Growers with vines on overhead pergolas under glass still do their pruning and shoot trimming from ladders. I want us to build a battery robot that runs round a closed rail loop above head height, trims the vines on both sides as it goes, and sprays foliar feed or pesticide. We'd make about 20 a year, each to order for one grower, so loops will differ and repairs have to work with ordinary tools on site.

We supply the rail too. Its bends go down to 1.25 m radius on the centre line, and the greenhouse frame gives us fixings roughly every 2.4 m. There's 700 mm free above the rail's top, and nothing on the machine may hang more than 50 mm below the rail. Keep the machine under 35 kg dry, so two people can lift it on. It should cut out to at least 0.9 m each side, yet pass posts on the straights that leave only 0.9 m in total, and change between the two in under 10 seconds. The cutting line must be adjustable by hand from level to 13 degrees up. Shoots are up to 10 mm thick; allow 150 N on each cutting edge, 20 N of growth pushing sideways on each side, and half a kilo of cuttings lying there.

It should travel at 0.35 m/s or better, run on 24 V at about 520 W for 0.9 hours a charge, and carry 3.5 litres of spray, enough for 120 m of rail. Everything gets wet with chemicals. If it snags on a cane or post, from either direction, it has to give way unharmed and be freed from the ground. A stop button, the handset or a lost signal must halt it within 100 mm and the cutters within half a second, even if the controller has died.

## Design

**What the loads come to**

Dry mass will be near 31.3 kg; with spray that is 34.8 kg, or 341 N on the rail. Side growth of 20 N acts about 0.47 m from a wing's pivot, so each wing must hold 9.4 N m. Cutting needs 150 N on each of two opposed edges. At 0.42 m/s the machine carries ½ × 34.8 × 0.42² = 3.1 J, about 4 J with its spinning motor, and a snag must absorb that.

**The rail and how to hold on to it**

The rail is 40 × 40 × 2 mm square tube, roll-bent and galvanised. At the middle of a 2.4 m span, 341 N gives 205 N m, or about 59 MPa. It stands on stubs set under its inner edge, which leaves the outer edge free for a wheel below.

A rigid carriage with wheels 250 mm apart would run each wheel 5.7 degrees askew in the 1.25 m bend and scrub the tyres. I use two bogies that swivel up to 15 degrees. Each has a 50 mm wheel on top, two fixed rollers at the outer face, a sprung roller at the inner face and a sprung keeper wheel below.

The sprung side roller presses with 260 to 420 N and takes up wear. The rollers have treads at two heights, so they resist roll: an estimated 19 N m, against 6.3 N m from one open wing, 3 N m from its cuttings and about 3 N m from the battery, which stands left of the middle: it gives 5.2 N m, and the travel motor and brackets on the right take back some 2. The keeper spring gives 225 N at 28 mm from its pivot, so the wheel at 18 mm presses with 350 N. With both wings open the centre of mass moves ahead of the front wheel, and the rear keeper then holds the tail down against an estimated 57 N.

**Driving by friction**

A rack would need bending to every customer's loop. A tyre needs only the tube. The 24 V, 80 W gearmotor gives 4 N m and 160 rpm: 160 N at a 25 mm radius, and 0.42 m/s. Weight and keeper load the front wheel with about 620 N, so full thrust needs a friction coefficient of 0.26. Polyurethane should give that on damp zinc, but it needs a wet test.

**Wide at work, narrow past posts**

A fixed bar reaching 0.9 m each side can't pass a 0.9 m gap, and a telescopic one would need a blade drive that extends. I fold two wings backward about vertical pins 278 mm apart. Open at 90 degrees, the teeth end 1.03 m from the rail's middle. Folded to 15 degrees, the machine is 0.79 m wide.

A spur gearmotor on each pivot would need a brake. A 300 N screw actuator holds by itself. Its shortest lever is 40 mm, which gives 12 N m against the 9.4 needed. The full 90 degree swing takes 7.5 s. The actuators cross, one above the wing plates and one below.

**Giving way when snagged**

A shear pin would send someone up a ladder with a spare. Instead each actuator's rear eye sits on a rocker, centred by one preloaded spring that is squeezed whichever way the rocker turns. About 280 N in the actuator moves it. At 90 degrees the lever is 64 mm, so the wing yields at 18 N m, well above normal growth; folded, at 40 mm, it yields only outward, at 11 N m, still above the 9.4. The spring rises from 260 to 395 N over 14.3 mm and takes 4.7 J; a disc spring's 3 N m of drag takes 1.1 J more.

A switch reports the moved rocker. The controller brakes blades and travel and undoes the last move, then the handset jogs each drive from the ground. Rockers and arms are anodised aluminium on polymer bushes and stainless pins, because spray would seize plain steel joints.

**A cutter that doesn't shake the bar**

One moving blade of about 0.3 kg, with a 7.5 mm throw at 1,450 rpm, would shake the bar with some 52 N. Two blades in opposite phase largely cancel that. Their teeth cross twice a turn, so the machine advances 8.7 mm between cuts, less than the 14 mm tooth depth.

A 200 W motor drives through 12:44 and 18:50 gears, 10.2:1. Two edges at 150 N need 300 × 0.0075 = 2.25 N m at the crank, against 4 N m at the driver's limit. If a wire jams the teeth, a tolerance ring slips at 2.5 N m, or 6.9 N m at the crank.

The blades run between two 20 × 2.5 mm spring-steel guide plates. Bending separately over 738 mm under 0.015 N/mm, these would sag about 50 mm, so a wire stay from a jib carries the outer half. The whole cutter tilts on an elbow pin, from 3.5 degrees down to 15 up, and two M6 screws in curved slots clamp it.

**Making twenty a year**

Nothing here justifies a mould or a casting die.
- Deck, keel, brackets and trays are laser-cut, and folded where needed. The 2 mm deck is welded to a 6 mm keel that carries the pivots, and their shared seats are reamed in line after welding.
- Cheeks, gear cases and covers are milled from 6061 plate, with bearing seats cut in one set-up.
- Pins, hubs and rollers are turned. Gears are hobbed from 16MnCr5, case-hardened and ground.
- Head shells, housings and the control box are printed in ASA.
- Motors, actuators, bearings, battery, pump, spray can, connectors and electrical units are bought.

**Power, stopping and cables**

The 24 V, 30 Ah battery stands at the tail, where it balances the heads. A contactor feeds the drives; the controller sits ahead of it and keeps its count. Stop button, handset and lost signal all open one chain. The chain drops the contactor and three relays, each of which puts a resistor across its motor, so braking needs neither supply nor controller.

Drive and sensor cables leave through coded plugs, and the two battery leads through glands. Coils and slack loops let the leads follow the wings and the front bogie. A pump feeds four nozzles at 0.58 l/min through hose and a stainless lance.

**Putting it together and keeping it running**

Bogies go on the rail first, then the deck, each wing followed by its cutter, the breakaway springs, cabinet, control box, spray gear and battery. One screw from below frees a wing pin. With its actuator unpinned and its leads unplugged, a whole wing then comes off with its cutter. The spray can and battery lift out once strap and hose or plug are off, and each gear cover has a grease nipple.

**Check against the brief**

- Bends of 1.25 m: met; 5.7 of 15 degrees used.
- Height: met, 603 of 700 mm above the rail's top and 40 of 50 mm below the rail.
- Mass: 31.3 kg by estimate before the changes still open; that these add under 3.7 kg must still be checked. The specification lists 45.5 kg, including 14.2 kg of rail and supports.
- Passage and changeover: met, 0.79 of 0.9 m and 7.5 of 10 s.
- Reach: met on the straight, 1.01 m or more against 0.9 m. In the tightest bend the inner wing would reach only 0.77 m from the rail at 90 degrees; the controller knows from its count where the bends are, and must be programmed to fold the wing back to about 70 there, which gives 0.93 m. The teeth start about 0.37 m from the middle, so a strip some 0.73 m wide over the rail stays untrimmed. Will the buyer accept that?
- Level to 13 degrees up: met for range. The bar leaves its fork near level and its case guides near 7 degrees, after which only the clamps and the elbow pin resist side load. Strength and stiffness there are to be tested.
- Cutting, side loads and cuttings: met on torque, with 12.3 of an estimated 19 N m used in roll; clean cutting of 10 mm shoots is to be tested.
- Speed: met, 0.42 m/s against 0.35.
- 0.9 hours: met by calculation; 720 Wh / 520 W = 1.38 h, and 1 h at a steady 30 A; to be tested. A 20 Ah battery would save 2.3 kg, but give only 0.92 h fully drained, and 0.67 h at 30 A.
- Spray: 3.5 l lasts 6 minutes, or 127 m at 0.35 m/s; met if the nozzles pass their rated flow. The lance serves one side of the rail, so the other is missed. A second lance must serve it, with the nozzles of both sized anew to share the 0.58 l/min.
- Snagging: the open wings take 5.8 J, against 4.3 J of motion with 3.7 kg more aboard; what the motor adds until it is braked must still be worked out, and the whole is to be tested. Deck, heads and lance have no give of their own: missed. The first two need switched bumpers fore and aft with over 51 mm of travel, each lance a sprung hinge; their springs and switches are to be worked out. A folded wing already rests on its buffer, so a post that pushes it shut in forward travel finds no give and trips no switch: missed. Sprung buffers with switches must replace the rubber ones, with their travel to be worked out. Reversing is limited to 0.1 m/s, with wings folded or to back off.
- Stopping: estimated at 47 mm and 0.15 s, or some 51 mm with 3.7 kg more aboard; to be tested. For a lost signal the receiver then has the other 49 mm, or just under 0.12 s. Its time-out is therefore 0.1 s, which takes 42 mm and makes 93 mm in all. The 7 mm left are 17 ms: the relays' release times must be shown to fit, or the speed brought down toward 0.35 m/s.
- Chemical exposure: the controls are sealed and most metal is coated or stainless, but the cutter motors breathe through open slots at their brushes: missed. Sealed motors must replace them; these will be larger, so the heads must be redrawn and the cooling worked out. The travel motor, actuators, pump and home sensor have no sealing specified yet, and must be ordered spray-proof.
- Rail: one length with two supports is designed. On a straight span its 59 MPa is well under S235's yield of 235. In the bend the load lies up to 0.3 m off the line between the supports; the stress this puts on rail and stubs is to be worked out. The joints between lengths, which a full loop needs, are missed; the keeper arms can follow a step of 1.7 mm there. Each joint needs a flush inner sleeve, whose fit and screws are to be worked out for 227 N m, since at 35 kg dry the loaded machine weighs 378 N.
- Ordinary tools: partly met. Most pieces come off with hex keys and spanners, but pressed pins, bushes and bearings need a press. Spares therefore come with these already pressed in; only the deck's are changed in place, with a screw clamp that comes with the machine.
- The blades are bare and nothing senses people, so the area below must be kept clear. A person sensor, its range to be worked out, must open the stop chain before anyone is in reach. For handling, four blade sheaths come with the machine, one for each toothed edge.

**Still open**

- The model that follows still lacks the second lance, the bumpers and lance hinges, the sprung wing buffers, the sealed cutter motors with their heads, the spray-proof travel motor, actuators, pump and home sensor, the rail joints, the blade sheaths and the person sensor. What goes on the machine must add under 3.7 kg.
- All of them hold up its release.

design.py (build123d, millimetres) builds the pieces and their assembly, and ends with product, the parts list, where each made piece names the folder of its shop programs. Its other words: bodies: what moves as one, the first standing still; joins: how the copies of a body hold; joints: a tree, each at 0 in the pose drawn; stops: copies that meet at the end of a range; loops: pins that close a linkage; couples: gears, screws, belts and cables; followers: pushed along until they touch; springs: their two ends; cables: drawn only; order: each copy with the way it comes from, and how far; show: about six seconds of the product at work; stands: false if it is held, hung or bolted down; mounted: what a wall, door or bench holds; carries: the load of its use; yearly: how many are made in a year; spec: the ratings, loads, sizes and flows of such a product; drives: what moves each axis; tools: tool points with their payload. Part 1 of 5:

FILE: design.py
"""Rail-riding grapevine pruner: two bogies, a deck with cabinet and spray lance, and two folding wings with reciprocating cutters."""

from collections import defaultdict, namedtuple
from functools import cache
from math import acos, asin, atan2, cos, degrees, hypot, pi, radians, sin, sqrt, tan

from build123d import *


# ---------------------------------------------------------------- Sizes

RAIL, RAIL_WALL, RAIL_CORNER = 40, 2, 3
RAIL_TOP, RAIL_RADIUS = 150, 1250
RAIL_FROM, RAIL_TO = -52, 12  # degrees round the bend, from the deck's middle
RAIL_LEAD, RAIL_STRAIGHT = 100, 1350
RAIL_SWEEP, RAIL_SWEEP_R = 28, 3000
STUB_W, STUB_L, STUB_H, STUB_AT = 15, 30, 70, -10  # under the rail's inner edge, so that the keeper passes
VENT_D, VENT_IN = 10, 7  # zinc and steam pass at both ends of a stub
MEMBER_L, MEMBER_BACK = 800, 110
SUPPORT_ANGLE, SUPPORT_ALONG = -42, 1250
TRAVEL = (-38, 3)

# Bogies: x outward across the rail, y along it
WHEELBASE = 250
WHEEL_D, WHEEL_W, CORE_D = 50, 30, 40
AXLE_Z = RAIL_TOP + WHEEL_D / 2
CHEEK_IN, CHEEK_T, CHEEK_FOOT, CHEEK_WING, CHEEK_TOP = 17, 24, -23, -2, 27.5  # heights from the axle
CHEEK_OUT = CHEEK_IN + CHEEK_T
CHEEK_HALF, TOWER_HALF, CHEEK_EDGES = 58, 35, (6, 1)  # edge radii: toward the wheel, toward the bracket
ROLLER_PIN_IN = 14
ROLLER_D, ROLLER_H, ROLLER_Z, ROLLER_Y = 24, 40, 107, 46
ROLLER_CONE = (2.5, 6)  # with the rail's corner, it finds the rail from 5 mm aside
ROLLER_X = (RAIL + ROLLER_D) / 2
BRIDGE_W, BRIDGE_T, BRIDGE_SCREWS = 38, 8, (33, 12)  # the outer screws' heads meet the keel at 15 degrees of swivel
BRIDGE_END, BRIDGE_SUNK = -35, (22, 10)  # the inner screws are sunk, and pass under the keel
BRIDGE_HEEL, BRIDGE_SINK, BRIDGE_BELOW = 28, 11.2, 0.3  # a sunk screw holds the outer cheek's heel down; the sunk heads lie below the swivel's face
BRIDGE_Z = AXLE_Z + CHEEK_TOP
KEEPER_D, KEEPER_W, KEEPER_X = 36, 12, 6
KEEPER_Z = RAIL_TOP - RAIL - KEEPER_D / 2
ARM_W, ARM_H, ARM_NOSE_R = 16, 22, 10
ARM_PIVOT_Y, ARM_WHEEL, ARM_SPRING = -3, 18, 28  # the wheel ahead of the pivot, the spring behind it
ARM_PIN_D, ARM_PIN_HEAD, ARM_PLAY = 14, (18, 3), 0.15  # its two bushes take the keeper's 7 N m of tilt at 26 MPa
SPRING_WIRE, SPRING_D, SPRING_COILS, SPRING_FREE, SPRING_FITTED = 2.5, 14, 6, 34, 28  # 225 N; 350 N at the keeper; open wings lift the rear wheel with 57 N
SPRING_X, SPRING_STEM, SPRING_SCREW, SPRING_SLACK = 31, 9, 80, 3  # the seat's stem passes the gearhead's nuts
FLAT_T, FLAT_R = 3, 3  # all bent steel brackets
BRACKET_HALF, BRACKET_Z, BRACKET_FRONT, BRACKET_REAR = 36, (70, 199), 88, 62
HANGER_FLANGE, HANGER_LOW = 62, (14, 158)
GEARHEAD, GEARHEAD_L, GEARHEAD_PITCH, SHAFT_OFFSET = 60, 42, 49.5, 10  # 60 mm frame, PCD 70
MOTOR_Z = AXLE_Z - SHAFT_OFFSET
CAN_D, CAN_L, BELL_L, CAN_FLANGE, TIE_BOLTS = 58, 64, 22, 9, 21
DRIVE_SHAFT, DRIVE_SHAFT_L, KEY, KEY_TOP = 10, 29, 3, 6.4
SENSOR_Z, HOME_MAGNET = RAIL_TOP - RAIL / 2, (30, 10, 1)
BOGIE_RADIUS = sqrt((RAIL_RADIUS + RAIL / 2 + ROLLER_D / 2) ** 2 - ROLLER_Y**2) - ROLLER_X
SWIVEL = degrees(asin(WHEELBASE / 2 / BOGIE_RADIUS))
BEND_CENTRE = (-BOGIE_RADIUS * cos(radians(SWIVEL)), WHEELBASE / 2, 0)

# Side guide: on each bogie a sprung roller presses the rail against the two fixed ones, without play
# It follows a rail from 39.2 wide in the bend to 41.2 on the straight, with 260 to 420 N. That holds 19 N m of roll; one open wing gives 6.3.
INNER_R, INNER_FOOT, INNER_EDGE = 30, -20, 10
SIDE_BACK = 20  # the sprung roller, behind the axle
LEG_W, LEG_X = 18, (23.5, 34.5)  # the inner cheek's leg takes the spring's screw
SIDE_X, SIDE_Y, SIDE_Z = 31.35, 29, ROLLER_Z + ROLLER_H / 2  # roller and pivot from the bogie's middle; pivot and spring to each side of the roller
SIDE_ARM, SIDE_FACE, SIDE_TAIL, SIDE_WINDOW = (25, 50), 22.5, 11, 16  # bar; its face toward the rail; the tail's thickness; half the window's length
SIDE_SWING, SIDE_SCREW, SIDE_STOP = (-1.6, 3.9), 50, (12, 30.6)
SIDE_WIRE, SIDE_SPRING_D, SIDE_COILS, SIDE_FREE = 2.5, 18, 6, 45  # 150 N in the bend, 175 on the straight
SIDE_PIN_IN, SIDE_SHANK, SIDE_COLLAR, SIDE_EDGE = 15, 10, 16, 3

# Deck
DECK_Z, DECK_T, KEEL_T, KEEL_HALF = 220, 2, 6, 24.5
KEEL_Z = DECK_Z - DECK_T - KEEL_T
DECK_HALF, DECK_NOSE, DECK_TAIL, DECK_TIP = 130, -330, 320, (286, -263)
BEAM_W, BEAM_H, BEAM_WALL, BEAM_Y = 20, 40, 1.2, (-42, 320)
HOOP_W, HOOP_Y, HOOP_TOP, HOOP_R = 30, 19, 521, 6.5
HOOP_GAP, HOOP_SHIM = 1.5, (18, 20)  # to each side of the cabinet, for both coats and the scatter of folding and welding; slotted shims, chosen to suit, fill it
KING_D, BUSH_D, THRUST_D, THRUST_T, KING_HEAD = 16, 20, 44, 1.5, 5.8

# Wings: x along the bar from the fold pivot
PIVOT = (139, -294)
SWEEP, FOLD = 23, (-8, 82)  # 15 to 105 degrees off the deck's axis
PLATE_Z, PLATE_T, PLATE_HALF, PLATE_X = 243, 6, 52, (-101, 178)
PLATE_TOP = PLATE_Z + PLATE_T
HUB_D, HUB_Z, HUB_PCD, HUB_PILOT = 66, 222, 52, 38
RING_D, RING_H, WING_PIN_HEAD, WING_PIN_SPIGOT = 20, 3, 3, 1.6
CRANK_PIN = (45, 55)  # along the bar, inward
EYE_T, EYE_D, EYE_PIN, EYE_SPACER, CRANK_FLANGE = 11.6, 16, 8, 3.5, 16
ACTUATOR_Z = {1: PLATE_Z - EYE_SPACER - 6, -1: PLATE_TOP + EYE_SPACER + 6}  # the right one passes under the left
ACTUATOR_SHUT, ACTUATOR_STROKE, ROD_D, ROD_L = 205, 100, 11, 150
UPRIGHT_X, UPRIGHT_TOP, FOOT = (-56, -24), 352, 22
GUIDE_X, GUIDE_TOP = (58, 84), 285
STRUT_W, STRUT_IN, STRUT_FOOT, STRUT_RAKE = 16, 8, 27, 12  # the left head's elbow pin stands on a raked strut
ELBOW_LUG = (8, 14)  # the right head's stands on a lug of its inner upright: half its height at pin and root
FORK_X, FORK_HALF, FORK_H, FORK_FLOOR, FORK_SCREW = (152, 176), 24, 25, 9.5, 17.5
BUFFER_X, BUFFER_D, BUFFER_H = 125, 20, 18
ELBOW_ON_WING = (-80, 316)
DROOP, LIFT = 3.5, 18.5  # the bar is set 3.5 degrees down, and goes to 15 up

# Breakaway: each actuator stands on a rocker, whose tail works a preloaded spring that is squeezed either way
# 280 N of push or pull in the actuator (18 N at an open bar's tip) moves the rocker, and its switch tells the controller. At the end of the swing the actuator has 480 N at most, under its 500.
# Each way the wing yields 13 to 18 degrees, or as far as its buffer, and spring and drag take 5.8 J; the moving robot has 4. A wing that is let go swings into the spring's other side, and the drag stills it.
# The robot travels with its wings at 90 degrees or less, and reverses only with them folded or to back off. A pin under each hub ends the opening at 105, short of the actuator's rod.
ROCKER_AT, ROCKER_Z, ROCKER_SWING = (96, -118), 222.5, 21
ROCKER_W, ROCKER_H, ROCKER_ARM, ROCKER_TAIL, ROCKER_NOSE, ROCKER_THROAT, TAIL_THROAT = 20, 50, 50, 40, 9, 11, 15
ANCHOR = (ROCKER_AT[0], ROCKER_AT[1] - ROCKER_ARM)
POST_D, POST_COLLAR, POST_SPIGOT = 12, 24, 16
DRAG_DISC, DRAG_FITTED, DRAG_SHIM = (12.2, 23, 1), 1.3, (12.1, 18, 1)  # 930 N on the bushes' flanges: 3 N m of drag
STOP_PIN, STOP_PIN_IN, STOP_ARM = (8, 24), 15, 25
SPRING_BOX, SPRING_BOX_WALL = (80, 30, 63), 2
LINK_Y, LINK_Z, LINK_SCREW, LINK_SLEEVE = -79, {1: 237, -1: 262}, 120, (12, 17)
LINK_YOKE, LINK_SLOT, LINK_BORE = (20, 10), (12, 8.1), 6.3
SPRING_SEAT, SEAT_GUIDE = (24, 3), (14.4, 20)
BREAK_WIRE, BREAK_D, BREAK_COILS, BREAK_FREE = 3, 21, 13, 98  # 260 N, and 395 N at the end of the swing
SNAG_SWITCH, SNAG_PITCH, SNAG_PLUNGER, SNAG_PRESS = (16, 33, 10), 22, (5, 4, 10), 1.5  # the tail's round end lets it open 4.5 degrees off the middle

# Cutter: x along the bar from the motor, z from the plane in which the blades shear
ELBOW = (-42, 36)
CLAMP = (-6, -12)
MODULE, BACKLASH = 1, 0.08  # gearing
PINION_TEETH, WHEEL_TEETH, SHAFT_TEETH, CRANK_TEETH, SHIFT = 12, 44, 18, 50, 0.3
LAY_X = MODULE * (PINION_TEETH + WHEEL_TEETH) / 2
CRANK_X = LAY_X + MODULE * (SHAFT_TEETH + CRANK_TEETH) / 2
THROW, ECCENTRIC_D = 7.5, 24
PINION_Z, WHEEL_Z, SHAFT_Z, CRANK_Z = (-15.3, -8.5), (-14.8, -9.3), (-9.3, -2.8), (-8.5, -2.3)
SPLIT, CASE_BOTTOM, TAIL_BOTTOM, MOTOR_SEAT, TAIL_TOP, DRUM_TOP = -2.1, -22, -13, 4.5, 8, 10
CASE_HALF, NOSE_R, CRANK_LOBE, TAIL_HALF, TAIL_END = 30, 27, 30.5, 15, 162
CASE_EAR_X, CASE_EAR_W, CASE_BLEND, CASE_EDGE = 112, 16, 6.5, 6  # the ears ride between the case guides
COVER_DRUM, COVER_EDGE, COVER_CAP, COVER_CAP_EDGE = 33, 3, 26, 1.5
SKIRT_Z, SKIRT_GAP, NOSE_SKIRT, DRUM_SKIRT = -15, 0.25, -20, (48.5, 86)  # the cover's skirts shed the spray past the joint's narrow lands
LAY_FLOOR, CRANK_FLOOR, YOKE_ROOF, YOKE_FRONT, YOKE_ROOM = -15.3, -9, 2.3, 36.5, 29
CASE_SCREWS, CASE_COUNTERBORE = [(x, side * y) for x, y in ((-13, 10), (CASE_EAR_X, 23.5)) for side in (1, -1)], (8, 6)
CASE_DOWELS = [(-21, 0), (CASE_EAR_X, 16)]
SHELL_FEET = (16, 24)
NIPPLE_X = CRANK_X + 18  # lithium EP grease, every 20 hours, over the yokes and on to the gears
CUTTER_MOTOR_D, CUTTER_MOTOR_L, CUTTER_BOSS, CUTTER_PITCH, MOTOR_TAG = 42, 60, 17.5, 29, 12.5  # 755 frame
BLADE_T, BLADE_HALF, BLADE_END, YOKE_HALF, YOKE_WALL, YOKE_R = 2, 9, 935, 24.5, 5, 14.5
TOOTH_FIRST, TOOTH_PITCH, TOOTH_COUNT, TOOTH_H, TOOTH_TIP, GULLET, BEVEL = 268, 30, 23, 14, 8, 17, 40  # flanks of 10 degrees keep a wet shoot
GUIDE_T, GUIDE_W, GUIDE_START, GUIDE_END = 2.5, 20, 114, 900
SPACER_D, SPACER_H = 8, 4.2
ROOT_BOLTS, BOLT_PITCH = (129, 150), 120
BAR_BOLTS = [ROOT_BOLTS[1] + BOLT_PITCH * k for k in range(1, 7)]
STAY_BOLT = BAR_BOLTS[3]
FELT_X, FELT_T = (96, 113), 3
HEAD_R, HEAD_COLLAR, HEAD_TOP, DRUM_R, DRUM_HALF = 24.5, 28.5, 75, 16, 19
DRUM_RECESS, ELBOW_PIN_END = 16, -10
KNOB = [(-85, 103, 9), (-66, 106, 12), (-53, 97, 8), (-53, 78, 7), (-81, 75, 9)]  # with both bars raised and open, the knobs pass 5 mm apart
KNOB_HALF, KNOB_EDGE = 14.5, 6
SLEEVE = [(-64, 77.5, 103.5, 13, 8), (-31, 80.5, 103.5, 11.5, 11)]  # x, foot, top, half width, corner
POLE_D, POLE_WALL, POLE_Z, POLE_START, POLE_BOLT = 18, 2, 92, -62, -48
JIB_X, JIB_ANGLE, JIB_L, JIB_R, JIB_WIRE = 36, 19, 430, 72, 28
MAST_X, MAST_LEAN, MAST_BOLT = 108, 8, 58  # the bolt: along the jib from its bend
MAST = [(14.5, -3), (14.5, 4), (11, 24, 120), (10, 106)]  # radius, height, cove
JIB_CORE_L, WIRE_STOP = 36, 5
SHELL_SCREWS = [(-75, 97), (-30, 74), (27, 24)]
LEAD_SLOT, LEAD_ANGLE, HOUSING_INLET, INLET_D = (6, 12), 143, (64, 88), 10
HOUSING = [(52, 34, 54, 10, 6), (58, 34, 65, 14, 8), (80, 46, 87, 24, 13), (101, 35, 97, 24, 15), (113, 37, 92.5, 24, 15)]  # z, front, rear, half width, and at the ends
HOUSING_CAP = [(114, 38, 91.5, 23.3, 14.7), (115, 37, 92, 24, 15), (131, 45, 82, 16, 9), (135, 56, 68, 9, 6)]  # from the root of its seam
HOUSING_HALF, HOUSING_WALL = 24, 2.6
HOUSING_ROOM = [(55, 74), (65, 74), (65, 78, 2), (71.5, 82, 3), (71.5, 102, 3), (55, 98, 3)]
HOUSING_EYE = [(44, 54), (47, 42, 2), (62, 42, 2), (70, 65), (67.5, 65), (60.3, 44.5), (49, 44.5), (46.5, 54)]
HOUSING_SCREWS = [(58, 121), (77, 89), (44, 61)]
LOUVRES, LOUVRE = [(70 + 3.5 * k, 107.5) for k in range(3)], (10, 1.8, 0.8)  # blind, against the spray
LEAD_POST_AT, LEAD_POST = (60, 68), (23, 16, 8)

# Cabinet and box
CABINET_HALF, CABINET_Y, CABINET_Z, PANEL_T = 118, (-50, 34), (230, 514), 1.5
HOOP_SCREW_Y, HOOP_SCREW_Z = 10, (255, 470)
DOOR_RIM, DOOR_GRIP = 19, 14
DOOR_SCREWS = [(x, z) for x in (-107, 107) for z in (245, 372, 499)]
BOX_Z, BOX_FRONT, BOX_SEAM, BOX_WALL, BOX_R = (380, 520), -146, -126, 3, 6
GASKET_T, GASKET_GAP = 3, 2  # foam, squeezed by a third
BOX_SCREWS = [(x, z) for x in (-104, 104) for z in (406, 498)]
HINGE_X, HINGE_L, HINGE_D, HINGE_RISE, KNUCKLES = 57.5, 38, 8, 8, 7
LAMP = (-35, 500)
EAR_X, EAR_W, EAR_H, EAR_T = 70, 14, 12, 10  # under the box, outside its seal
PORTS = ["left snag", "pump", "right actuator", "home", "left actuator", "travel", "right snag"]  # sockets in the box's floor
PORT_X, PORT_Y = {name: 28 * k - 84 for k, name in enumerate(PORTS)}, -104
CUTTER_PORTS = {1: (-92, 333), -1: (-92, 305)}  # in the cabinet's front
SIGNAL_PLUG, POWER_PLUG, SOCKET_BACK = (12, 15, 34), (20, 24, 42), 10  # thread, across, reach from the panel
FEED_HOLE = (72, 486, 20)
BOARD_X, BOARD_Y, BOARD_T, BOARD_AT, BOARD_EDGE, BOARD_STAND = (-68, 68), (-68, 48), 1.6, (-26, 462), 5, 7
SOCKETS = {"pump": (-51, -40), "right actuator": (-30, -40), "left actuator": (-4, -40), "home": (12, -40), "travel": (47, -42), "supply": (61, -14),
           "receiver": (-61, 14), "snag": (-61, 1), "cutters": (-21.75, 41), "encoder": (-4.4, 41), "lamp": (14, 41), "stop chain": (41.3, 41)}
PLUG_H = 8
RECEIVER_AT, RECEIVER_PITCH = (72, 436), 56
CONTACTOR_AT, MAIN_FUSE_AT, COIL_FUSE_AT, FUSE_BLOCK_AT = (-20, 470), (50, 432), (-28, 412), (68, 330)
DRIVERS_AT = {1: (-15, 350), -1: (-15, 284)}
BRAKE_RELAYS_AT, BRAKE_RESISTORS_AT = {1: (68, 382), -1: (68, 280)}, {1: (68, 406), -1: (68, 258)}
STOP_AT, ISOLATOR_AT, GLANDS_AT = (-22, 484), (-22, 436), [(-22, 396), (-22, 368)]
DEVICE_HOLE, DEVICE_KEY = 22.4, (3.2, 13)  # IEC 60947-5-1 panel hole and its notch

# Battery: at the tail, where it brings the centre of mass between the wheels while the wings are folded
BATTERY, BATTERY_AT = (100, 215, 262), (-77, 315)
TRAY_PLAY, TRAY_LIP, PAD, PAD_Y = 0.5, 20, (80, 20, 6), 60
TRAY_SCREWS = [(BATTERY_AT[0] + x, y) for x in (-36, 18) for y in (224, 308)]
BATTERY_Z = DECK_Z + PANEL_T + PAD[2]
BATTERY_PORT, CHARGE_PORT, BATTERY_STRAP_Y = -80, -40, 25

# Spray circuit
CAN, CAN_AT, CAN_WAIST, CAN_STUD = (100, 150, 250), (0, 110), 4, 55
STRAP_W, STRAP_T = 20, 1.2  # webbing with a cam buckle, opened by hand
PUMP_AT, PUMP_FEET = (-102, 135), (18, 26)
RISER_D, RISER_Z, RISER_CLAMPS = 10, (275, 750), (288, 342)
CLAMP_BLOCK = (20, 20, 12)
LANCE_HEADING, LANCE_Z, LANCE_D, LANCE_SPAN, NOZZLES = 19, 386, 6, (36, 508), (178, 298, 418)  # 22 mm clear of the folded bar's teeth
LANCE_ARM_Z, LANCE_ARM_L, LANCE_ARM_H, HANGERS, HANGER_W = 448, 126, 14, (58, 118), 12
TEE_DEPTH = 15  # of a 6 mm push-in socket

# Standard parts
PITCH = {3: 0.5, 4: 0.7, 5: 0.8, 6: 1, 8: 1.25, 12: 1.5}
CAP_HEAD = {3: (5.5, 2.5), 4: (7, 3), 5: (8.5, 4), 6: (10, 5), 8: (13, 6)}  # across, key
BUTTON_HEAD = {3: (5.7, 1.65, 2), 4: (7.6, 2.2, 2.5), 5: (9.5, 2.75, 3), 6: (10.5, 3.3, 4), 8: (14, 4.4, 5)}  # across, high, key
NUT = {3: (5.5, 2.4, 4), 4: (7, 3.2, 5), 5: (8, 4.7, 6.2), 6: (10, 5.2, 7)}  # flats, high, high with insert
WASHER = {5: (5.3, 10, 1), 6: (6.4, 12, 1.6), 8: (8.4, 16, 1.6)}
BEARING = {688: (8, 16, 5, 10.6), 695: (5, 13, 4, 7.6), 6903: (17, 30, 7, 21.2), 6002: (15, 32, 9, 20.4)}  # bore, outside, width, inner ring
SHOULDER = {8: (13, 5.5, 6, 11)}  # ISO 7379: head across, high, thread, its length
LARGE_WASHER = {5: (5.3, 15, 1.2), 6: (6.4, 18, 1.6), 8: (8.4, 24, 2)}
BUSH, BUSH_FLANGE = {12: (14, 20, 12), 14: (16, 22, 9)}, 1  # ISO 3547, by shaft: outside, flange, length
ROLLER_SHIM = (8, 10, 1)
CLINCH = {4: (5.4, 7.9), 5: (6.4, 8.7)}
PRESS, SEAT_PRESS, PLASTIC_PRESS = 0.03, 0.012, 0.06  # interference of pins; of outer rings in aluminium (N7), and in acetal
DOWEL_SEAT = 8 - PRESS  # for ISO 2338 pins of 8 m6: an undersize reamer

UP, DOWN, EAST, WEST, NORTH, SOUTH = (0, 0, 1), (0, 0, -1), (1, 0, 0), (-1, 0, 0), (0, 1, 0), (0, -1, 0)
BASE = (Align.CENTER, Align.CENTER, Align.MIN)


# ---------------------------------------------------------------- Sketches and features that many pieces share

def outline(corners):
    """A closed outline through (x, y) or (x, y, size): a size above 0 rounds the corner, one below 0 chamfers it."""
    points, runs = [Vector(*c[:2]) for c in corners], []
    for k, corner in enumerate(corners):
        here, size = points[k], corner[2] if len(corner) > 2 else 0
        back, on = (points[k - 1] - here).normalized(), (points[(k + 1) % len(points)] - here).normalized()
        half = radians(back.get_angle(on)) / 2
        reach = size / tan(half) if size > 0 else -size
        crown = here + (back + on).normalized() * (size / sin(half) - size) if size > 0 else None
        runs.append((here + back * reach, crown, here + on * reach))
    edges = []
    for (start, crown, end), following in zip(runs, runs[1:] + runs[:1]):
        if (end - start).length > 1e-6:
            edges.append(Edge.make_line(start, end) if crown is None else Edge.make_three_point_arc(start, crown, end))
        if (following[0] - end).length > 1e-6:
            edges.append(Edge.make_line(end, following[0]))
    face = Face(Wire(edges))
    return face if face.normal_at().Z > 0 else -face


def belt(circles):
    """The outline of a belt round circles (x, y, radius), taken anticlockwise."""
    runs = []
    for (ax, ay, ar), (bx, by, br) in zip(circles, circles[1:] + circles[:1]):
        runs.append(degrees(atan2(by - ay, bx - ax) - acos((ar - br) / hypot(bx - ax, by - ay))))
    rim, edges = lambda circle, angle: Vector(*circle[:2]) + Vector(*polar(circle[2], angle)), []
    for k, circle in enumerate(circles):
        edges.append(Edge.make_three_point_arc(*(rim(circle, runs[k - 1] + (runs[k] - runs[k - 1]) % 360 * t) for t in (0, 0.5, 1))))
        edges.append(Edge.make_line(rim(circle, runs[k]), rim(circles[(k + 1) % len(circles)], runs[k])))
    return Face(Wire(edges))


def disc(x, radius):
    return Pos(x) * Face(Wire.make_circle(radius))


def blended(faces, radius):
    """Overlapping outlines as one, with a radius wherever two of them cross."""
    with BuildSketch(mode=Mode.PRIVATE) as shape:
        add(faces)
        ways = lambda corner: [edge.tangent_at(Vector(corner)) for edge in shape.edges() if any(corner.is_same(end) for end in edge.vertices())]
        crossings = [corner for corner in shape.vertices() if sum(face.outer_wire().distance_to(corner) < 1e-5 for face in faces) > 1]
        fillet([corner for corner in crossings if Vector.cross(*ways(corner)).length > 0.01], radius)
    return shape.face()


def slab(face, span, edges):
    """An outline raised between two heights, with radii on its lower and upper edges."""
    with BuildPart(mode=Mode.PRIVATE) as part:
        extrude(level(span[0]) * face, span[1] - span[0], dir=UP)
        for end, radius in zip((0, -1), edges):
            if radius:
                fillet(part.faces().sort_by(Axis.Z)[end].edges(), radius)
    return part.solid()


def mirrored(half):
    """The corners of an outline that is symmetric about y = 0, from those of one half."""
    return half + [(c[0], -c[1], *c[2:]) for c in reversed(half) if c[1]]


def mirrored_x(half):
    return half + [(-c[0], *c[1:]) for c in reversed(half) if c[0]]


def half_section(corners):
    """The section of a turned piece, from (radius, z) corners."""
    return Plane.XZ * outline(corners)


def strip(path, thick, inside):
    """The section of bent sheet along a square-cornered centre line."""
    points, sides = [Vector(*p) for p in path], []
    ways = [(b - a).normalized() for a, b in zip(points, points[1:])]
    for side in (1, -1):
        row = []
        for k, point in enumerate(points):
            before, after = ways[max(k - 1, 0)], ways[min(k, len(ways) - 1)]
            turn, across = before.cross(after).Z, Vector(UP).cross(before + after)
            spot = point + across * (side * thick / 2 / (1 + before.dot(after)))
            row.append((spot.X, spot.Y, 0 if abs(turn) < 1e-6 else inside if turn * side > 0 else inside + thick))
        sides += row[::side]
    return outline(sides)


def tip_radius(teeth, shift=0.0):
    return MODULE * (teeth / 2 + 1 + shift)


def gear_outline(teeth, shift=0.0):
    """Involute teeth of 20 degrees, the first on +x."""
    pressure, pitch = radians(20), MODULE * teeth / 2
    base, tip, root = pitch * cos(pressure), tip_radius(teeth, shift), pitch - MODULE * (1.25 - shift)
    involute = lambda angle: tan(angle) - angle
    half = lambda r: (MODULE * (pi / 2 + 2 * shift * tan(pressure)) - BACKLASH) / (2 * pitch) + involute(pressure) - involute(acos(min(base / r, 1)))
    spot = lambda r, angle: Vector(r * cos(angle), r * sin(angle))
    low, edges = max(base, root), []
    for k in range(teeth):
        mid, step = 2 * pi * k / teeth, 2 * pi / teeth
        for side in (-1, 1):
            edges.append(Edge.make_three_point_arc(*(spot(r, mid + side * half(r)) for r in (low, (low + tip) / 2, tip))))
            if low > root:
                edges.append(Edge.make_line(spot(root, mid + side * half(low)), spot(low, mid + side * half(low))))
        edges.append(Edge.make_three_point_arc(*(spot(tip, mid + a) for a in (-half(tip), 0, half(tip)))))
        edges.append(Edge.make_three_point_arc(*(spot(root, mid + a) for a in (half(low), step / 2, step - half(low)))))
    face = Face(Wire(edges))
    return face if face.normal_at().Z > 0 else -face


Drilling = namedtuple("Drilling", "at along d depth kind blind sink spare", defaults=("plain", False, 0, 3))  # kind: plain, tap or ream; spare: pitches drilled past a blind thread


def core_depth(hole):
    """How deep the full diameter of the drill goes."""
    return hole.depth + (0 if not hole.blind else hole.spare * PITCH[hole.d] if hole.kind == "tap" else 1)


def drill(holes):
    """Cuts drilled, tapped, reamed and countersunk holes into the part being built."""
    cutters = []
    for hole in holes:
        r, deep = hole.d / 2, core_depth(hole)
        core = r - PITCH[hole.d] / 2 if hole.kind == "tap" else r - 0.1 if deep > hole.depth else r
        mouth = [(hole.sink / 2, -1), (hole.sink / 2, 0), (r, hole.sink / 2 - r)] if hole.sink else [(r, -1)]
        floor = [(core, hole.depth), (core, deep)] if deep > hole.depth else []
        tip = (0, deep + core * tan(radians(31)) if hole.blind else deep)
        shape = Solid.revolve(half_section([(0, -1), *mouth, (r, hole.depth), *floor, tip]), 360, Axis.Z)
        cutters.append(Plane(hole.at, z_dir=hole.along) * shape)
    add(cutters, mode=Mode.SUBTRACT)


def pierce(spots, d, plane=Plane.XY, reach=600):
    """Round holes straight through the part being built."""
    add([plane * Pos(x, y, -reach / 2) * Solid.make_cylinder(d / 2, reach) for x, y in spots], mode=Mode.SUBTRACT)


def block(x, y, z, mode=Mode.ADD):
    """A box from its ranges."""
    add(Solid.make_box(x[1] - x[0], y[1] - y[0], z[1] - z[0], Plane((x[0], y[0], z[0]))), mode=mode)


def rod(start, along, d, length, mode=Mode.ADD):
    add(Solid.make_cylinder(d / 2, length, Plane(start, z_dir=along)), mode=mode)


def level(z):
    return Plane.XY.offset(z)


def polar(radius, angle):
    return radius * cos(radians(angle)), radius * sin(radians(angle))


def hexagon(flats):
    return outline([polar(flats / sqrt(3), 60 * k) for k in range(6)])


def turned(corners):
    with BuildPart() as part:
        revolve(half_section(corners), Axis.Z)
    return part.part


def ring(bore, outside, height, edge=0.0):
    return turned([(bore / 2, 0, -edge), (outside / 2, 0, -edge), (outside / 2, height, -edge), (bore / 2, height, -edge)])


def box_section(w, h, wall, corner):
    with BuildSketch() as section:
        RectangleRounded(w, h, corner)
        RectangleRounded(w - 2 * wall, h - 2 * wall, corner - wall, mode=Mode.SUBTRACT)
    return section.sketch


def box_tube(w, h, wall, length):
    with BuildPart() as part:
        extrude(box_section(w, h, wall, RAIL_CORNER), length)
    return part.part


# ---------------------------------------------------------------- Track

def make_rail():
    with BuildPart() as part:
        with BuildLine() as path:
            Line((RAIL_RADIUS, -RAIL_LEAD), (RAIL_RADIUS, 0))
            bend = CenterArc((0, 0), RAIL_RADIUS, 0, RAIL_TO - RAIL_FROM)
            straight = Line(bend @ 1, bend @ 1 + (bend % 1) * RAIL_STRAIGHT)
            curve = JernArc(straight @ 1, straight % 1, RAIL_SWEEP_R, -RAIL_SWEEP)
            Line(curve @ 1, curve @ 1 + (curve % 1) * RAIL_LEAD)
        sweep(Plane((RAIL_RADIUS, -RAIL_LEAD, 0), EAST, NORTH) * box_section(RAIL, RAIL, RAIL_WALL, RAIL_CORNER), path.line)
    return part.part


STUB_VENTS = [Drilling((side * STUB_W / 2, 0, z), (-side, 0, 0), VENT_D, RAIL_WALL + 1) for side, z in ((1, VENT_IN), (-1, STUB_H - VENT_IN))]


def make_rail_stub():
    with BuildPart() as part:
        extrude(box_section(STUB_W, STUB_L, RAIL_WALL, RAIL_CORNER), STUB_H)
        drill(STUB_VENTS)
    return part.part


def make_cross_member():
    return box_tube(RAIL, RAIL, RAIL_WALL, MEMBER_L)


# ---------------------------------------------------------------- Bogies

ARM_X = CHEEK_OUT - ARM_PLAY - BUSH_FLANGE - ARM_W
ARM_MIDDLE = ARM_X + ARM_W / 2
SPRING_Y, SPRING_FOOT = ARM_PIVOT_Y + ARM_SPRING, KEEPER_Z + ARM_H / 2
GEARHEAD_HOLES = [(side * GEARHEAD_PITCH / 2, MOTOR_Z + rise * GEARHEAD_PITCH / 2) for rise in (1, -1) for side in (1, -1)]
HANGER_SCREWS = GEARHEAD_HOLES[:2] + [(side * HANGER_LOW[0], HANGER_LOW[1]) for side in (1, -1)]
CHEEK_TOP_HOLES, INNER_TOP_HOLES = ([Drilling((side * y, CHEEK_TOP, x - CHEEK_IN), SOUTH, 5, 10, "tap", True) for side in (1, -1)] for x, y in (BRIDGE_SCREWS, BRIDGE_SUNK))
CHEEK_HOLES = [
    *(Drilling((side * ROLLER_Y, CHEEK_FOOT, ROLLER_X - CHEEK_IN), NORTH, 8, ROLLER_PIN_IN, "ream", True, 8.6) for side in (1, -1)),
    *CHEEK_TOP_HOLES,
    Drilling((0, CHEEK_TOP, BRIDGE_HEEL - CHEEK_IN), SOUTH, 5, 10, "tap", True, spare=2),
    *(Drilling((y, z - AXLE_Z, CHEEK_T), DOWN, 4, 13, "tap", True) for y, z in HANGER_SCREWS[:2]),
    *(Drilling((y, z - AXLE_Z, CHEEK_T), DOWN, 4, 11, "tap", True) for y, z in HANGER_SCREWS[2:]),
    Drilling((SPRING_Y, CHEEK_FOOT, SPRING_X - CHEEK_IN), NORTH, 6, 19, "tap", True),
]


def cheek_outline():
    return outline(mirrored_x([(CHEEK_HALF, CHEEK_FOOT, 6.5), (CHEEK_HALF, CHEEK_WING, 12), (TOWER_HALF, CHEEK_WING, 9), (TOWER_HALF, CHEEK_TOP, 20)]))


CHEEK_BORE = 25


def make_bogie_cheek():
    """A round hump over the axle, with a lobe for each fixed roller."""
    with BuildPart() as part:
        add(slab(cheek_outline(), (0, CHEEK_T), CHEEK_EDGES))
        bearing_seat(0, 0, 6903, 1)
        pierce([(0, 0)], CHEEK_BORE)
        drill(CHEEK_HOLES)
        for hole in CHEEK_HOLES[:2]:
            rod(hole.at, NORTH, hole.d, ROLLER_PIN_IN + 1, Mode.SUBTRACT)  # the reamer runs on past the pin
    return part.part


LEG_AT, LEG_END, LEG_FACES = -SIDE_Y - SIDE_BACK, SIDE_Z - AXLE_Z - LEG_W / 2, [x - CHEEK_IN for x in LEG_X]
LEG_SIDES = (LEG_AT - LEG_W / 2, LEG_AT + LEG_W / 2)
INNER_HOLES = [Drilling((SIDE_Y - SIDE_BACK, INNER_FOOT, SIDE_X - CHEEK_IN), NORTH, SIDE_SHANK, SIDE_PIN_IN, "ream", True, SIDE_SHANK + 0.6), *INNER_TOP_HOLES,
               Drilling((LEG_AT, SIDE_Z - AXLE_Z, LEG_FACES[1]), DOWN, 6, LEG_X[1] - LEG_X[0], "tap")]


def inner_dome():
    """Round about the axle, and falling away behind it to the leg."""
    rear = LEG_SIDES[0]
    return belt([(0, 0, INNER_R), (12.5, CHEEK_TOP - 11, 11), (-13, CHEEK_TOP - 44, 44), (rear + 11, LEG_END - 12, 11)])


def inner_outline():
    rear, front = LEG_SIDES
    return (inner_dome() & outline([(2 * INNER_R, INNER_FOOT), (2 * INNER_R, INNER_R), (rear - 4, INNER_R), (rear - 4, LEG_END, 12), (front, LEG_END, 8), (front, INNER_FOOT, 7)])).face()


def make_inner_cheek():
    """A domed cap that shuts the wheel's inner bearing in."""
    with BuildPart() as part:
        add(slab(inner_dome(), (0, CHEEK_T), (0, INNER_EDGE)))
        extrude(inner_outline(), CHEEK_T, dir=UP, mode=Mode.INTERSECT)
        for faces in ((0, LEG_FACES[0]), (LEG_FACES[1], CHEEK_T)):
            block((LEG_SIDES[0], 0), (LEG_END, INNER_FOOT), faces, Mode.SUBTRACT)
        bearing_seat(0, 0, 6903, 1)
        drill(INNER_HOLES)
        rod(INNER_HOLES[0].at, NORTH, SIDE_SHANK, SIDE_PIN_IN + 1, Mode.SUBTRACT)  # the reamer runs on past the pin
    return part.part


SIDE_FACES = (SIDE_FACE - SIDE_X, SIDE_FACE + SIDE_ARM[0] - SIDE_X)
SIDE_SPAN, SIDE_STEP, SIDE_ROOM = (-SIDE_Y - 12, SIDE_Y + 10), -SIDE_WINDOW + 3, ROLLER_H / 2 + ROLLER_SHIM[2]
SIDE_ARM_HOLES = [*(Drilling((x, SIDE_ARM[1] / 2, 0), SOUTH, d, SIDE_ARM[1], "ream", sink=d + 0.6) for x, d in ((SIDE_Y, BUSH[POST_D][0]), (0, DOWEL_SEAT))),
                  Drilling((-SIDE_Y, 0, SIDE_FACES[1]), DOWN, 9.5, SIDE_ARM[0])]


def side_window():
    return outline(mirrored([(-SIDE_WINDOW, SIDE_ROOM, 4.5), (SIDE_WINDOW, SIDE_ROOM, 4.5)]))


def side_outline():
    tail, nose = SIDE_SPAN
    return outline(mirrored([(tail, SIDE_ARM[1] / 2, 22), (nose, SIDE_ARM[1] / 2)]))


def make_side_arm():
    """From its roller's middle: x toward its pivot, y up, z away from the rail."""
    half = SIDE_ARM[1] / 2
    with BuildPart() as part:
        add(slab(side_outline(), SIDE_FACES, (0, SIDE_EDGE)))
        extrude(level(SIDE_FACES[0]) * side_window(), SIDE_ARM[0], mode=Mode.SUBTRACT)
        block((SIDE_SPAN[0], SIDE_STEP), (-half, half), (SIDE_FACES[0], SIDE_FACES[1] - SIDE_TAIL), Mode.SUBTRACT)  # room for the cheek's leg
        drill(SIDE_ARM_HOLES)
    return part.part


SIDE_PIN_Z = SIDE_Z - SIDE_ARM[1] / 2 - BUSH_FLANGE
SIDE_PIN_HOLE = [Drilling((0, 0, 0), UP, 6, 13, "tap", True)]


def make_side_pin():
    """Pressed up into the inner cheek as far as its collar; the arm hangs on it, over a washer."""
    journal, shank, collar, foot = POST_D / 2 - 0.015, (SIDE_SHANK + PRESS) / 2, SIDE_ARM[1] + 2 * BUSH_FLANGE + 0.2, AXLE_Z + INNER_FOOT - SIDE_PIN_Z
    with BuildPart() as part:
        revolve(half_section([(0, 0), (journal, 0, -0.5), (journal, collar), (SIDE_COLLAR / 2, collar), (SIDE_COLLAR / 2, foot), (shank, foot), (shank, foot + SIDE_PIN_IN, -0.5),
                              (0, foot + SIDE_PIN_IN)]), Axis.Z)
        drill(SIDE_PIN_HOLE)
    return part.part


SIDE_FITTED = LEG_X[1] + SIDE_SCREW - LARGE_WASHER[8][2] - SIDE_FACE - SIDE_ARM[0]


def make_side_spring():
    return ring(SIDE_SPRING_D - 2 * SIDE_WIRE, SIDE_SPRING_D, SIDE_FITTED)


def make_side_stop():
    """Pushed tight onto the spring's screw. It centres the spring, and ends the arm's swing if the robot is forced over: 4 degrees of lean at most."""
    return ring(7.9, *SIDE_STOP)


BRIDGE_HOLES = [Drilling((0, 0, BRIDGE_T), DOWN, 8, BRIDGE_T, "tap"),
                *(Drilling((BRIDGE_SCREWS[0], side * BRIDGE_SCREWS[1], BRIDGE_T), DOWN, 5.5, BRIDGE_T) for side in (1, -1)),
                *(Drilling((x, y, BRIDGE_T), DOWN, 5.5, BRIDGE_T, sink=BRIDGE_SINK + 2 * BRIDGE_BELOW)
                  for x, y in [*((-BRIDGE_SUNK[0], side * BRIDGE_SUNK[1]) for side in (1, -1)), (BRIDGE_HEEL, 0)])]


def make_bogie_bridge():
    with BuildPart() as part:
        with BuildSketch():
            add(outline(mirrored([(BRIDGE_END, BRIDGE_W / 2, 9), (CHEEK_OUT, BRIDGE_W / 2, 8)])))
            Circle(THRUST_D / 2 + 1)
        extrude(amount=BRIDGE_T)
        drill(BRIDGE_HOLES)
    return part.part


CORE_NOSE, CORE_RELIEF = CHEEK_OUT - 2, 12


def make_wheel_core():
    bore, _, width, shoulder = BEARING[6903]
    end, rim, journal = CHEEK_IN + width, WHEEL_W / 2, bore / 2 + 0.005  # k5
    with BuildPart() as part:
        revolve(half_section([(6.75, -end), (journal, -end, -0.4), (journal, -CHEEK_IN), (shoulder / 2 - 0.1, -CHEEK_IN), (shoulder / 2 - 0.1, -rim), (CORE_D / 2, -rim, -0.5),
                              (CORE_D / 2, rim, -0.5), (shoulder / 2 - 0.1, rim), (shoulder / 2 - 0.1, CHEEK_IN), (journal, CHEEK_IN), (journal, CORE_NOSE, -0.5),
                              (DRIVE_SHAFT / 2, CORE_NOSE, -0.5), (DRIVE_SHAFT / 2, CORE_RELIEF), (6.75, CORE_RELIEF)]), Axis.Z)
        block((0, KEY_TOP), (-KEY / 2, KEY / 2), (CORE_RELIEF, CORE_NOSE), Mode.SUBTRACT)  # keyway to DIN 6885 for a 10 mm shaft
    return part.part


def make_tyre():
    return turned([(CORE_D / 2 + 0.05, 0, -0.5), (WHEEL_D / 2, 0, -1), (WHEEL_D / 2, WHEEL_W, -1), (CORE_D / 2 + 0.05, WHEEL_W, -0.5)])


def roller_bore(height):
    """Two seats for 688 bearings, from the top down."""
    seat, width = BEARING[688][1] - PLASTIC_PRESS, BEARING[688][2]
    return [(seat / 2, height, -0.3), (seat / 2, height - width), (6.5, height - width), (6.5, width), (seat / 2, width), (seat / 2, 0, -0.3)]


def make_side_roller():
    r, tread, waist = ROLLER_D / 2, 8, 2  # two treads, so that the bogie can't roll; the waist clears the home magnet
    taper, cone = ROLLER_CONE
    return turned([(r - taper, 0), (r, cone), (r, cone + tread), (r - waist, cone + tread + 2 * waist), (r - waist, ROLLER_H - tread - 2 * waist), (r, ROLLER_H - tread), (r, ROLLER_H, -0.5),
                   *roller_bore(ROLLER_H)])


def make_roller_spacer():
    return ring(8.1, 10.5, ROLLER_H - 2 * BEARING[688][2])


def make_keeper_wheel():
    return turned([(KEEPER_D / 2, 0, -1), (KEEPER_D / 2, KEEPER_W, -1), *roller_bore(KEEPER_W)])


CLIP_GROOVE = (6, 0.9, 0.1)  # DIN 6799: across, wide, play


def stub_axle(journal, collar, shank):
    """A pin that is pressed in up to its collar and carries two 688 bearings and a clip; the journal starts at z = 0."""
    groove, width, play = CLIP_GROOVE
    end, top = -play - width - 2.5, journal + collar + shank
    return turned([(0, end), (4, end, -0.4), (4, -play - width), (groove / 2, -play - width), (groove / 2, -play), (4, -play), (4, journal), (5.25, journal),
                   (5.25, journal + collar), (4 + PRESS / 2, journal + collar), (4 + PRESS / 2, top, -0.5), (0, top)])


def make_roller_pin():
    return stub_axle(ROLLER_H, AXLE_Z + CHEEK_FOOT - ROLLER_Z - ROLLER_H, ROLLER_PIN_IN)


def make_keeper_axle():
    return stub_axle(KEEPER_W, ARM_X - KEEPER_X - KEEPER_W, ARM_W)


ARM_SPAN = (-ARM_SPRING - 8, ARM_WHEEL + ARM_NOSE_R)
ARM_HOLES = [*(Drilling((0, ARM_W / 2, z), SOUTH, d, ARM_W, "ream") for z, d in ((0, BUSH[ARM_PIN_D][0]), (ARM_WHEEL, 8))),
             Drilling((ARM_H / 2, ARM_MIDDLE - SPRING_X, -ARM_SPRING), WEST, 8.5, ARM_H)]


def make_keeper_arm():
    """From its pivot: z toward the wheel, x up."""
    tail, nose = ARM_SPAN
    with BuildPart() as part:
        extrude(Plane.XZ * outline(mirrored_x([(ARM_H / 2, tail), (ARM_H / 2, nose, ARM_NOSE_R)])), ARM_W / 2, both=True)
        drill(ARM_HOLES)
    return part.part


ARM_PIN_L = ARM_W + 2 * (BUSH_FLANGE + ARM_PLAY)
ARM_PIN_HOLE = [Drilling((0, 0, 0), UP, 8, ARM_PIN_L + ARM_PIN_HEAD[1], "tap")]


def make_keeper_pivot():
    """An M8 screw draws its whole end face against the bracket."""
    r, head, top = ARM_PIN_D / 2 - 0.015, ARM_PIN_HEAD[0] / 2, ARM_PIN_L + ARM_PIN_HEAD[1]
    with BuildPart() as part:
        revolve(half_section([(0, 0), (r, 0, -0.3), (r, ARM_PIN_L), (head, ARM_PIN_L), (head, top, -0.4), (0, top)]), Axis.Z)
        drill(ARM_PIN_HOLE)
    return part.part


def make_keeper_spring():
    return ring(SPRING_D - 2 * SPRING_WIRE, SPRING_D, SPRING_FITTED)


def make_keeper_seat():
    """Stands between the keeper's spring and the cheek, on the spring's screw."""
    top, bore = AXLE_Z + CHEEK_FOOT - SPRING_FOOT - SPRING_FITTED, LINK_BORE / 2
    return turned([(bore, 0), (SPRING_D / 2, 0), (SPRING_D / 2, 3), (SPRING_STEM / 2, 4.5), (SPRING_STEM / 2, top), (bore, top)])


WEB_OUT = CHEEK_OUT + FLAT_T
BRACKET_HOLES, HANGER_HOLES = ([*(Drilling((CHEEK_OUT, y, z), EAST, 4.5, FLAT_T) for y, z in screws), Drilling((CHEEK_OUT, ARM_PIVOT_Y, KEEPER_Z), EAST, 8.2, FLAT_T)]
                               for screws in (GEARHEAD_HOLES, HANGER_SCREWS))


def make_drive_bracket():
    web, side, (low, high) = CHEEK_OUT + FLAT_T / 2, BRACKET_HALF - FLAT_T / 2, BRACKET_Z
    with BuildPart() as part:
        extrude(level(low) * strip([(BRACKET_FRONT, -side), (web, -side), (web, side), (BRACKET_REAR, side)], FLAT_T, FLAT_R), high - low)
        extrude(Plane.XZ * outline([(56, low), (BRACKET_FRONT, low), (BRACKET_FRONT, low + 30)]), BRACKET_HALF, mode=Mode.SUBTRACT)
        pierce([(0, AXLE_Z)], 18.4, Plane.YZ)  # takes the gearhead's boss
        drill(BRACKET_HOLES)
    return part.part

def make_keeper_hanger():
    """A channel: its flanges take the keeper's tilt up to the cheek."""
    web, side, low, high = CHEEK_OUT + FLAT_T / 2, BRACKET_HALF - FLAT_T / 2, KEEPER_Z - 13, BRACKET_Z[1]
    with BuildPart() as part:
        extrude(level(low) * strip([(HANGER_FLANGE, -side), (web, -side), (web, side), (HANGER_FLANGE, side)], FLAT_T, FLAT_R), high - low)
        extrude(Plane.XZ * outline([(0, low), (HANGER_FLANGE, low, 8), (HANGER_FLANGE, high, 8), (0, high)]), BRACKET_HALF, both=True, mode=Mode.INTERSECT)
        pierce([(0, SENSOR_Z)], 12.4, Plane.YZ)
        drill(HANGER_HOLES)
    return part.part


# ---------------------------------------------------------------- Deck

def on_wing(side, x, inward, opened=0):
    """Where a point of the right (1) or left (-1) wing lies on the deck."""
    angle = radians(SWEEP + opened)
    return side * (PIVOT[0] + x * sin(angle) - inward * cos(angle)), PIVOT[1] + x * cos(angle) + inward * sin(angle)


SWIVELS = [(0, 0), (0, WHEELBASE)]
PIVOTS = [(side * PIVOT[0], PIVOT[1]) for side in (1, -1)]
ROCKERS = {side: (-side * ROCKER_AT[0], ROCKER_AT[1]) for side in (1, -1)}  # each on the far side from its wing
TAIL_END_Y = ROCKER_AT[1] + ROCKER_TAIL + ROCKER_NOSE
SNAG_Y = TAIL_END_Y + 2
SNAG_SCREWS = [(x + k * SNAG_PITCH / 2, SNAG_Y + SNAG_SWITCH[0] - 3) for x, _ in ROCKERS.values() for k in (1, -1)]
STOPS = [on_wing(side, BUFFER_X, BUFFER_D, FOLD[0]) for side in (1, -1)]
PUMP_HOLES = [(PUMP_AT[0] + i * PUMP_FEET[0], PUMP_AT[1] + j * PUMP_FEET[1]) for i in (1, -1) for j in (1, -1)]
STRAP_IN = CAN[0] / 2 - CAN_WAIST
CAN_STUDS = [(CAN_AT[0] + side * CAN_STUD, CAN_AT[1]) for side in (1, -1)]
CAN_TRAY_HALF, TRAY_HALF = ([size / 2 + TRAY_PLAY + PANEL_T for size in load[:2]] for load in (CAN, BATTERY))


def through(thick, spots, d, kind):
    return [Drilling((x, y, thick), DOWN, d, thick, kind) for x, y in spots]


def frame_seats(thick):
    """Reamed in line through deck and keel after welding."""
    return through(thick, SWIVELS, BUSH_D, "ream") + through(thick, ROCKERS.values(), POST_SPIGOT, "ream")


DECK_HOLES = (frame_seats(DECK_T) + through(DECK_T, PIVOTS, BEARING[6002][0], "ream") + through(DECK_T, STOPS, 6.6, "plain")
              + through(DECK_T, TRAY_SCREWS, 5.5, "plain") + through(DECK_T, PUMP_HOLES + CAN_STUDS, 4.5, "plain") + through(DECK_T, SNAG_SCREWS, 3.4, "plain"))
KEEL_HOLES = frame_seats(KEEL_T) + [Drilling((x, y, 0), UP, 8.5, KEEL_T, sink=17.9) for x, y in PIVOTS]


def stop_slots(rocker_past, wing_past):
    """For the stop pins, so many degrees longer than their swings. The keel stops the rockers both ways, and the deck an opening wing."""
    play = 0.3
    slack = degrees(play / STOP_ARM)
    half, shut, opened = ROCKER_SWING + rocker_past - slack, SWEEP + FOLD[0] - 4, SWEEP + FOLD[1] + wing_past - slack
    with BuildSketch(mode=Mode.PRIVATE) as slots:
        for side, pivot in zip((1, -1), PIVOTS):
            for centre, start, size in ((ROCKERS[side], -90 - half, 2 * half), (pivot, 90 - side * (90 + shut), side * (shut - opened))):
                with BuildLine():
                    arc = CenterArc(centre, STOP_ARM, start, size)
                SlotArc(arc, STOP_PIN[0] + 2 * play)
    return slots.sketch


def make_deck():
    tip_x, tip_y = DECK_TIP
    with BuildPart() as part:
        extrude(outline(mirrored_x([(172, DECK_NOSE, 30), (tip_x + 2, tip_y - 9, 6), (tip_x + 2, tip_y + 9, 6), (168, -158, 20), (DECK_HALF, -130, 20), (DECK_HALF, DECK_TAIL, 3)])), DECK_T)
        windows = [outline(mirrored_x([(106, -306, 12), (0, -66, 12)]))]  # for lightness, drainage and cables
        for side in (1, -1):
            for corners in (((182, -304), (256, -263), (182, -202)), ((30, -32), (74, -74), (74, -42), (116, -42), (116, 0), (30, 0)), ((30, 40), (120, 40), (120, 96), (30, 96)),
                            ((70, -182), (126, -182), (134, -258), (104, -258))):
                windows.append(outline([(side * x, y, 6) for x, y in corners]))
        for (left, right), (front, rear) in (((30, 120), (124, 306)), ((-120, -30), (174, 214)), ((-120, -30), (236, 296)), ((-72, -30), (124, 164))):
            windows.append(outline([(x, y, 8) for x, y in ((left, front), (right, front), (right, rear), (left, rear))]))
        extrude(windows, DECK_T, mode=Mode.SUBTRACT)
        with BuildSketch():  # the can's strap passes under the deck
            with Locations(CAN_AT), GridLocations(0, 2 * CAN_TRAY_HALF[0] + 4, 1, 2):
                SlotOverall(STRAP_W + 4, 4)
        extrude(amount=DECK_T, mode=Mode.SUBTRACT)
        extrude(stop_slots(4, 0), DECK_T, dir=UP, mode=Mode.SUBTRACT)
        drill(DECK_HOLES)
    return part.part


def make_keel():
    """A Y of thick plate under the deck, from the wing pivots to both swivels."""
    x, y = PIVOT
    with BuildPart() as part:
        extrude(outline(mirrored_x([(0, -62, 10), (x - 22, y - 24, 20), (x + 30, y - 24, 20), (x - 8, -160, 40), (114, -102, 20), (KEEL_HALF, -34, 20), (KEEL_HALF, DECK_TAIL - 4, 8)])), KEEL_T)
        with BuildSketch():
            with Locations((0, WHEELBASE / 2)):
                SlotCenterToCenter(WHEELBASE - 100, 26, rotation=90)
            with Locations((0, WHEELBASE + 42)):
                Circle(13)
            for side in (1, -1):
                for corners in (((78, -184), (122, -184), (138, -266), (116, -266)), ((30, -82), (72, -100), (78, -160), (64, -160))):
                    add(outline([(side * u, v, 6) for u, v in corners]))
        extrude(amount=KEEL_T, mode=Mode.SUBTRACT)
        extrude(stop_slots(0, 4), KEEL_T, dir=UP, mode=Mode.SUBTRACT)
        drill(KEEL_HOLES)
    return part.part


def make_side_beam():
    return box_tube(BEAM_W, BEAM_H, BEAM_WALL, BEAM_Y[1] - BEAM_Y[0])


HOOP_OUT = CABINET_HALF + HOOP_GAP + FLAT_T
RISER_AT = (HOOP_OUT + CLAMP_BLOCK[0] / 2, HOOP_Y)
HOOP_HOLES = [Drilling((side * HOOP_OUT, HOOP_SCREW_Y, z), (-side, 0, 0), 4.5, FLAT_T) for side in (1, -1) for z in HOOP_SCREW_Z]


def make_hoop():
    x, top = HOOP_OUT - FLAT_T / 2, HOOP_TOP - FLAT_T / 2
    with BuildPart() as part:
        extrude(Plane.XZ.offset(-HOOP_Y) * strip([(x, DECK_Z), (x, top), (-x, top), (-x, DECK_Z)], FLAT_T, HOOP_R - FLAT_T / 2), HOOP_W / 2, both=True)
        drill(HOOP_HOLES)
    return part.part


def make_swivel_bush():
    top = THRUST_T + KEEL_T + DECK_T - 0.5
    return turned([(KING_D / 2, 0, -0.3), (THRUST_D / 2, 0, -0.3), (THRUST_D / 2, THRUST_T), (BUSH_D / 2 + 0.025, THRUST_T), (BUSH_D / 2 + 0.025, top, -0.5), (KING_D / 2, top, -0.3)])


def make_thrust_washer():
    return ring(KING_D + 0.4, THRUST_D, THRUST_T)


KING_L = 2 * THRUST_T + KEEL_T + DECK_T + 0.15  # faced to the welded plates as measured, for 0.15 of end play


def make_king_pin():
    """A hollow pin that an M8 countersunk screw draws down; its bush closes by 0.04 when pressed in."""
    r, top = KING_D / 2 - 0.05, KING_L + KING_HEAD
    return turned([(4.25, 0), (r, 0, -0.5), (r, KING_L), (THRUST_D / 2, KING_L), (THRUST_D / 2, top, -0.4), (8.95, top), (4.25, top - 4.7)])


DRAG_Z = ROCKER_Z + ROCKER_H + BUSH_FLANGE
POST_TOP = DRAG_Z + DRAG_SHIM[2] + DRAG_FITTED - DECK_Z  # the washer seats on it, and so sets the disc spring
POST_HOLE = [Drilling((0, 0, POST_TOP), DOWN, 8, 14, "tap", True)]


def make_rocker_post():
    spigot, journal, foot, seat = (POST_SPIGOT + PRESS) / 2, POST_D / 2 - 0.015, -DECK_T - KEEL_T - 1, ROCKER_Z - BUSH_FLANGE - DECK_Z
    with BuildPart() as part:
        revolve(half_section([(0, foot), (spigot, foot, -0.5), (spigot, 0), (POST_COLLAR / 2, 0), (POST_COLLAR / 2, seat), (journal, seat), (journal, POST_TOP, -0.5), (0, POST_TOP)]), Axis.Z)
        drill(POST_HOLE)
    return part.part


ROCKER_ENDS, CLEVIS_W = (-ROCKER_TAIL - ROCKER_NOSE, ROCKER_ARM + ROCKER_NOSE), EYE_T + 0.6
CLEVISES, TAIL_CLEVISES = ([z - ROCKER_Z for z in heights.values()] for heights in (ACTUATOR_Z, LINK_Z))
ROCKER_LOCK, TAIL_LOCK, TAIL_R = sum(CLEVISES) / 2, sum(TAIL_CLEVISES) / 2, ROCKER_W / 2
ROCKER_HOLES = [*(Drilling((0, ROCKER_H, z), SOUTH, d, ROCKER_H, "ream", sink=d + 0.6) for z, d in ((0, BUSH[POST_D][0]), (ROCKER_ARM, EYE_PIN), (-ROCKER_TAIL, EYE_PIN))),
                Drilling((0, 0, STOP_ARM), NORTH, DOWEL_SEAT, STOP_PIN_IN, "ream", True),
                Drilling((0, ROCKER_LOCK, ROCKER_ENDS[1]), DOWN, 4, ROCKER_NOSE - 3, "tap"), Drilling((0, TAIL_LOCK, ROCKER_ENDS[0]), UP, 4, ROCKER_NOSE - 3, "tap")]


def make_rocker():
    """From its post along z, with y up; the right wing's actuator and yoke take the lower clevises, the left one's the upper."""
    half, (tail, nose) = ROCKER_W / 2, ROCKER_ENDS
    with BuildPart() as part:
        with BuildSketch(Plane.XZ):
            add(outline([(-half, tail + TAIL_R), (half, tail + TAIL_R), (half, nose), (-half, nose)]))
            with Locations((0, tail + TAIL_R)):
                Circle(TAIL_R)  # the snag switch's cam
        extrude(amount=-ROCKER_H)
        for heights, span in ((CLEVISES, (ROCKER_ARM - ROCKER_THROAT, nose)), (TAIL_CLEVISES, (tail, TAIL_THROAT - ROCKER_TAIL))):
            for y in heights:
                block((-half, half), (y - CLEVIS_W / 2, y + CLEVIS_W / 2), span, Mode.SUBTRACT)
        drill(ROCKER_HOLES)
        rod((0, 0, STOP_ARM), NORTH, DOWEL_SEAT, STOP_PIN_IN + 1, Mode.SUBTRACT)  # the reamer runs on past the pin
    return part.part


def make_rocker_pin():
    r, head, top = EYE_PIN / 2 - 0.02, EYE_PIN / 2 + 1.5, ROCKER_H + 3
    return turned([(0, 0), (r, 0, -0.5), (r, ROCKER_H), (head, ROCKER_H), (head, top, -0.5), (0, top)])


BOX_END = SPRING_BOX[0] / 2 - SPRING_BOX_WALL
BREAK_FITTED, LINK_TRAVEL = 2 * (BOX_END - SPRING_SEAT[1]), ROCKER_TAIL * sin(radians(ROCKER_SWING))
SPRING_BOX_HOLES = [Drilling((side * SPRING_BOX[0] / 2, 0, z - DECK_Z), (-side, 0, 0), LINK_SLEEVE[0] + 0.5, SPRING_BOX_WALL + 1) for side in (1, -1) for z in LINK_Z.values()]


def make_spring_box():
    """A slice of tube, welded upright on the deck, whose window drains it, and plugged on top. Both springs lie in it, one over the other, between its end walls."""
    long, wide, high = SPRING_BOX
    with BuildPart() as part:
        extrude(box_section(long, wide, SPRING_BOX_WALL, RAIL_CORNER), high)
        drill(SPRING_BOX_HOLES)
    return part.part
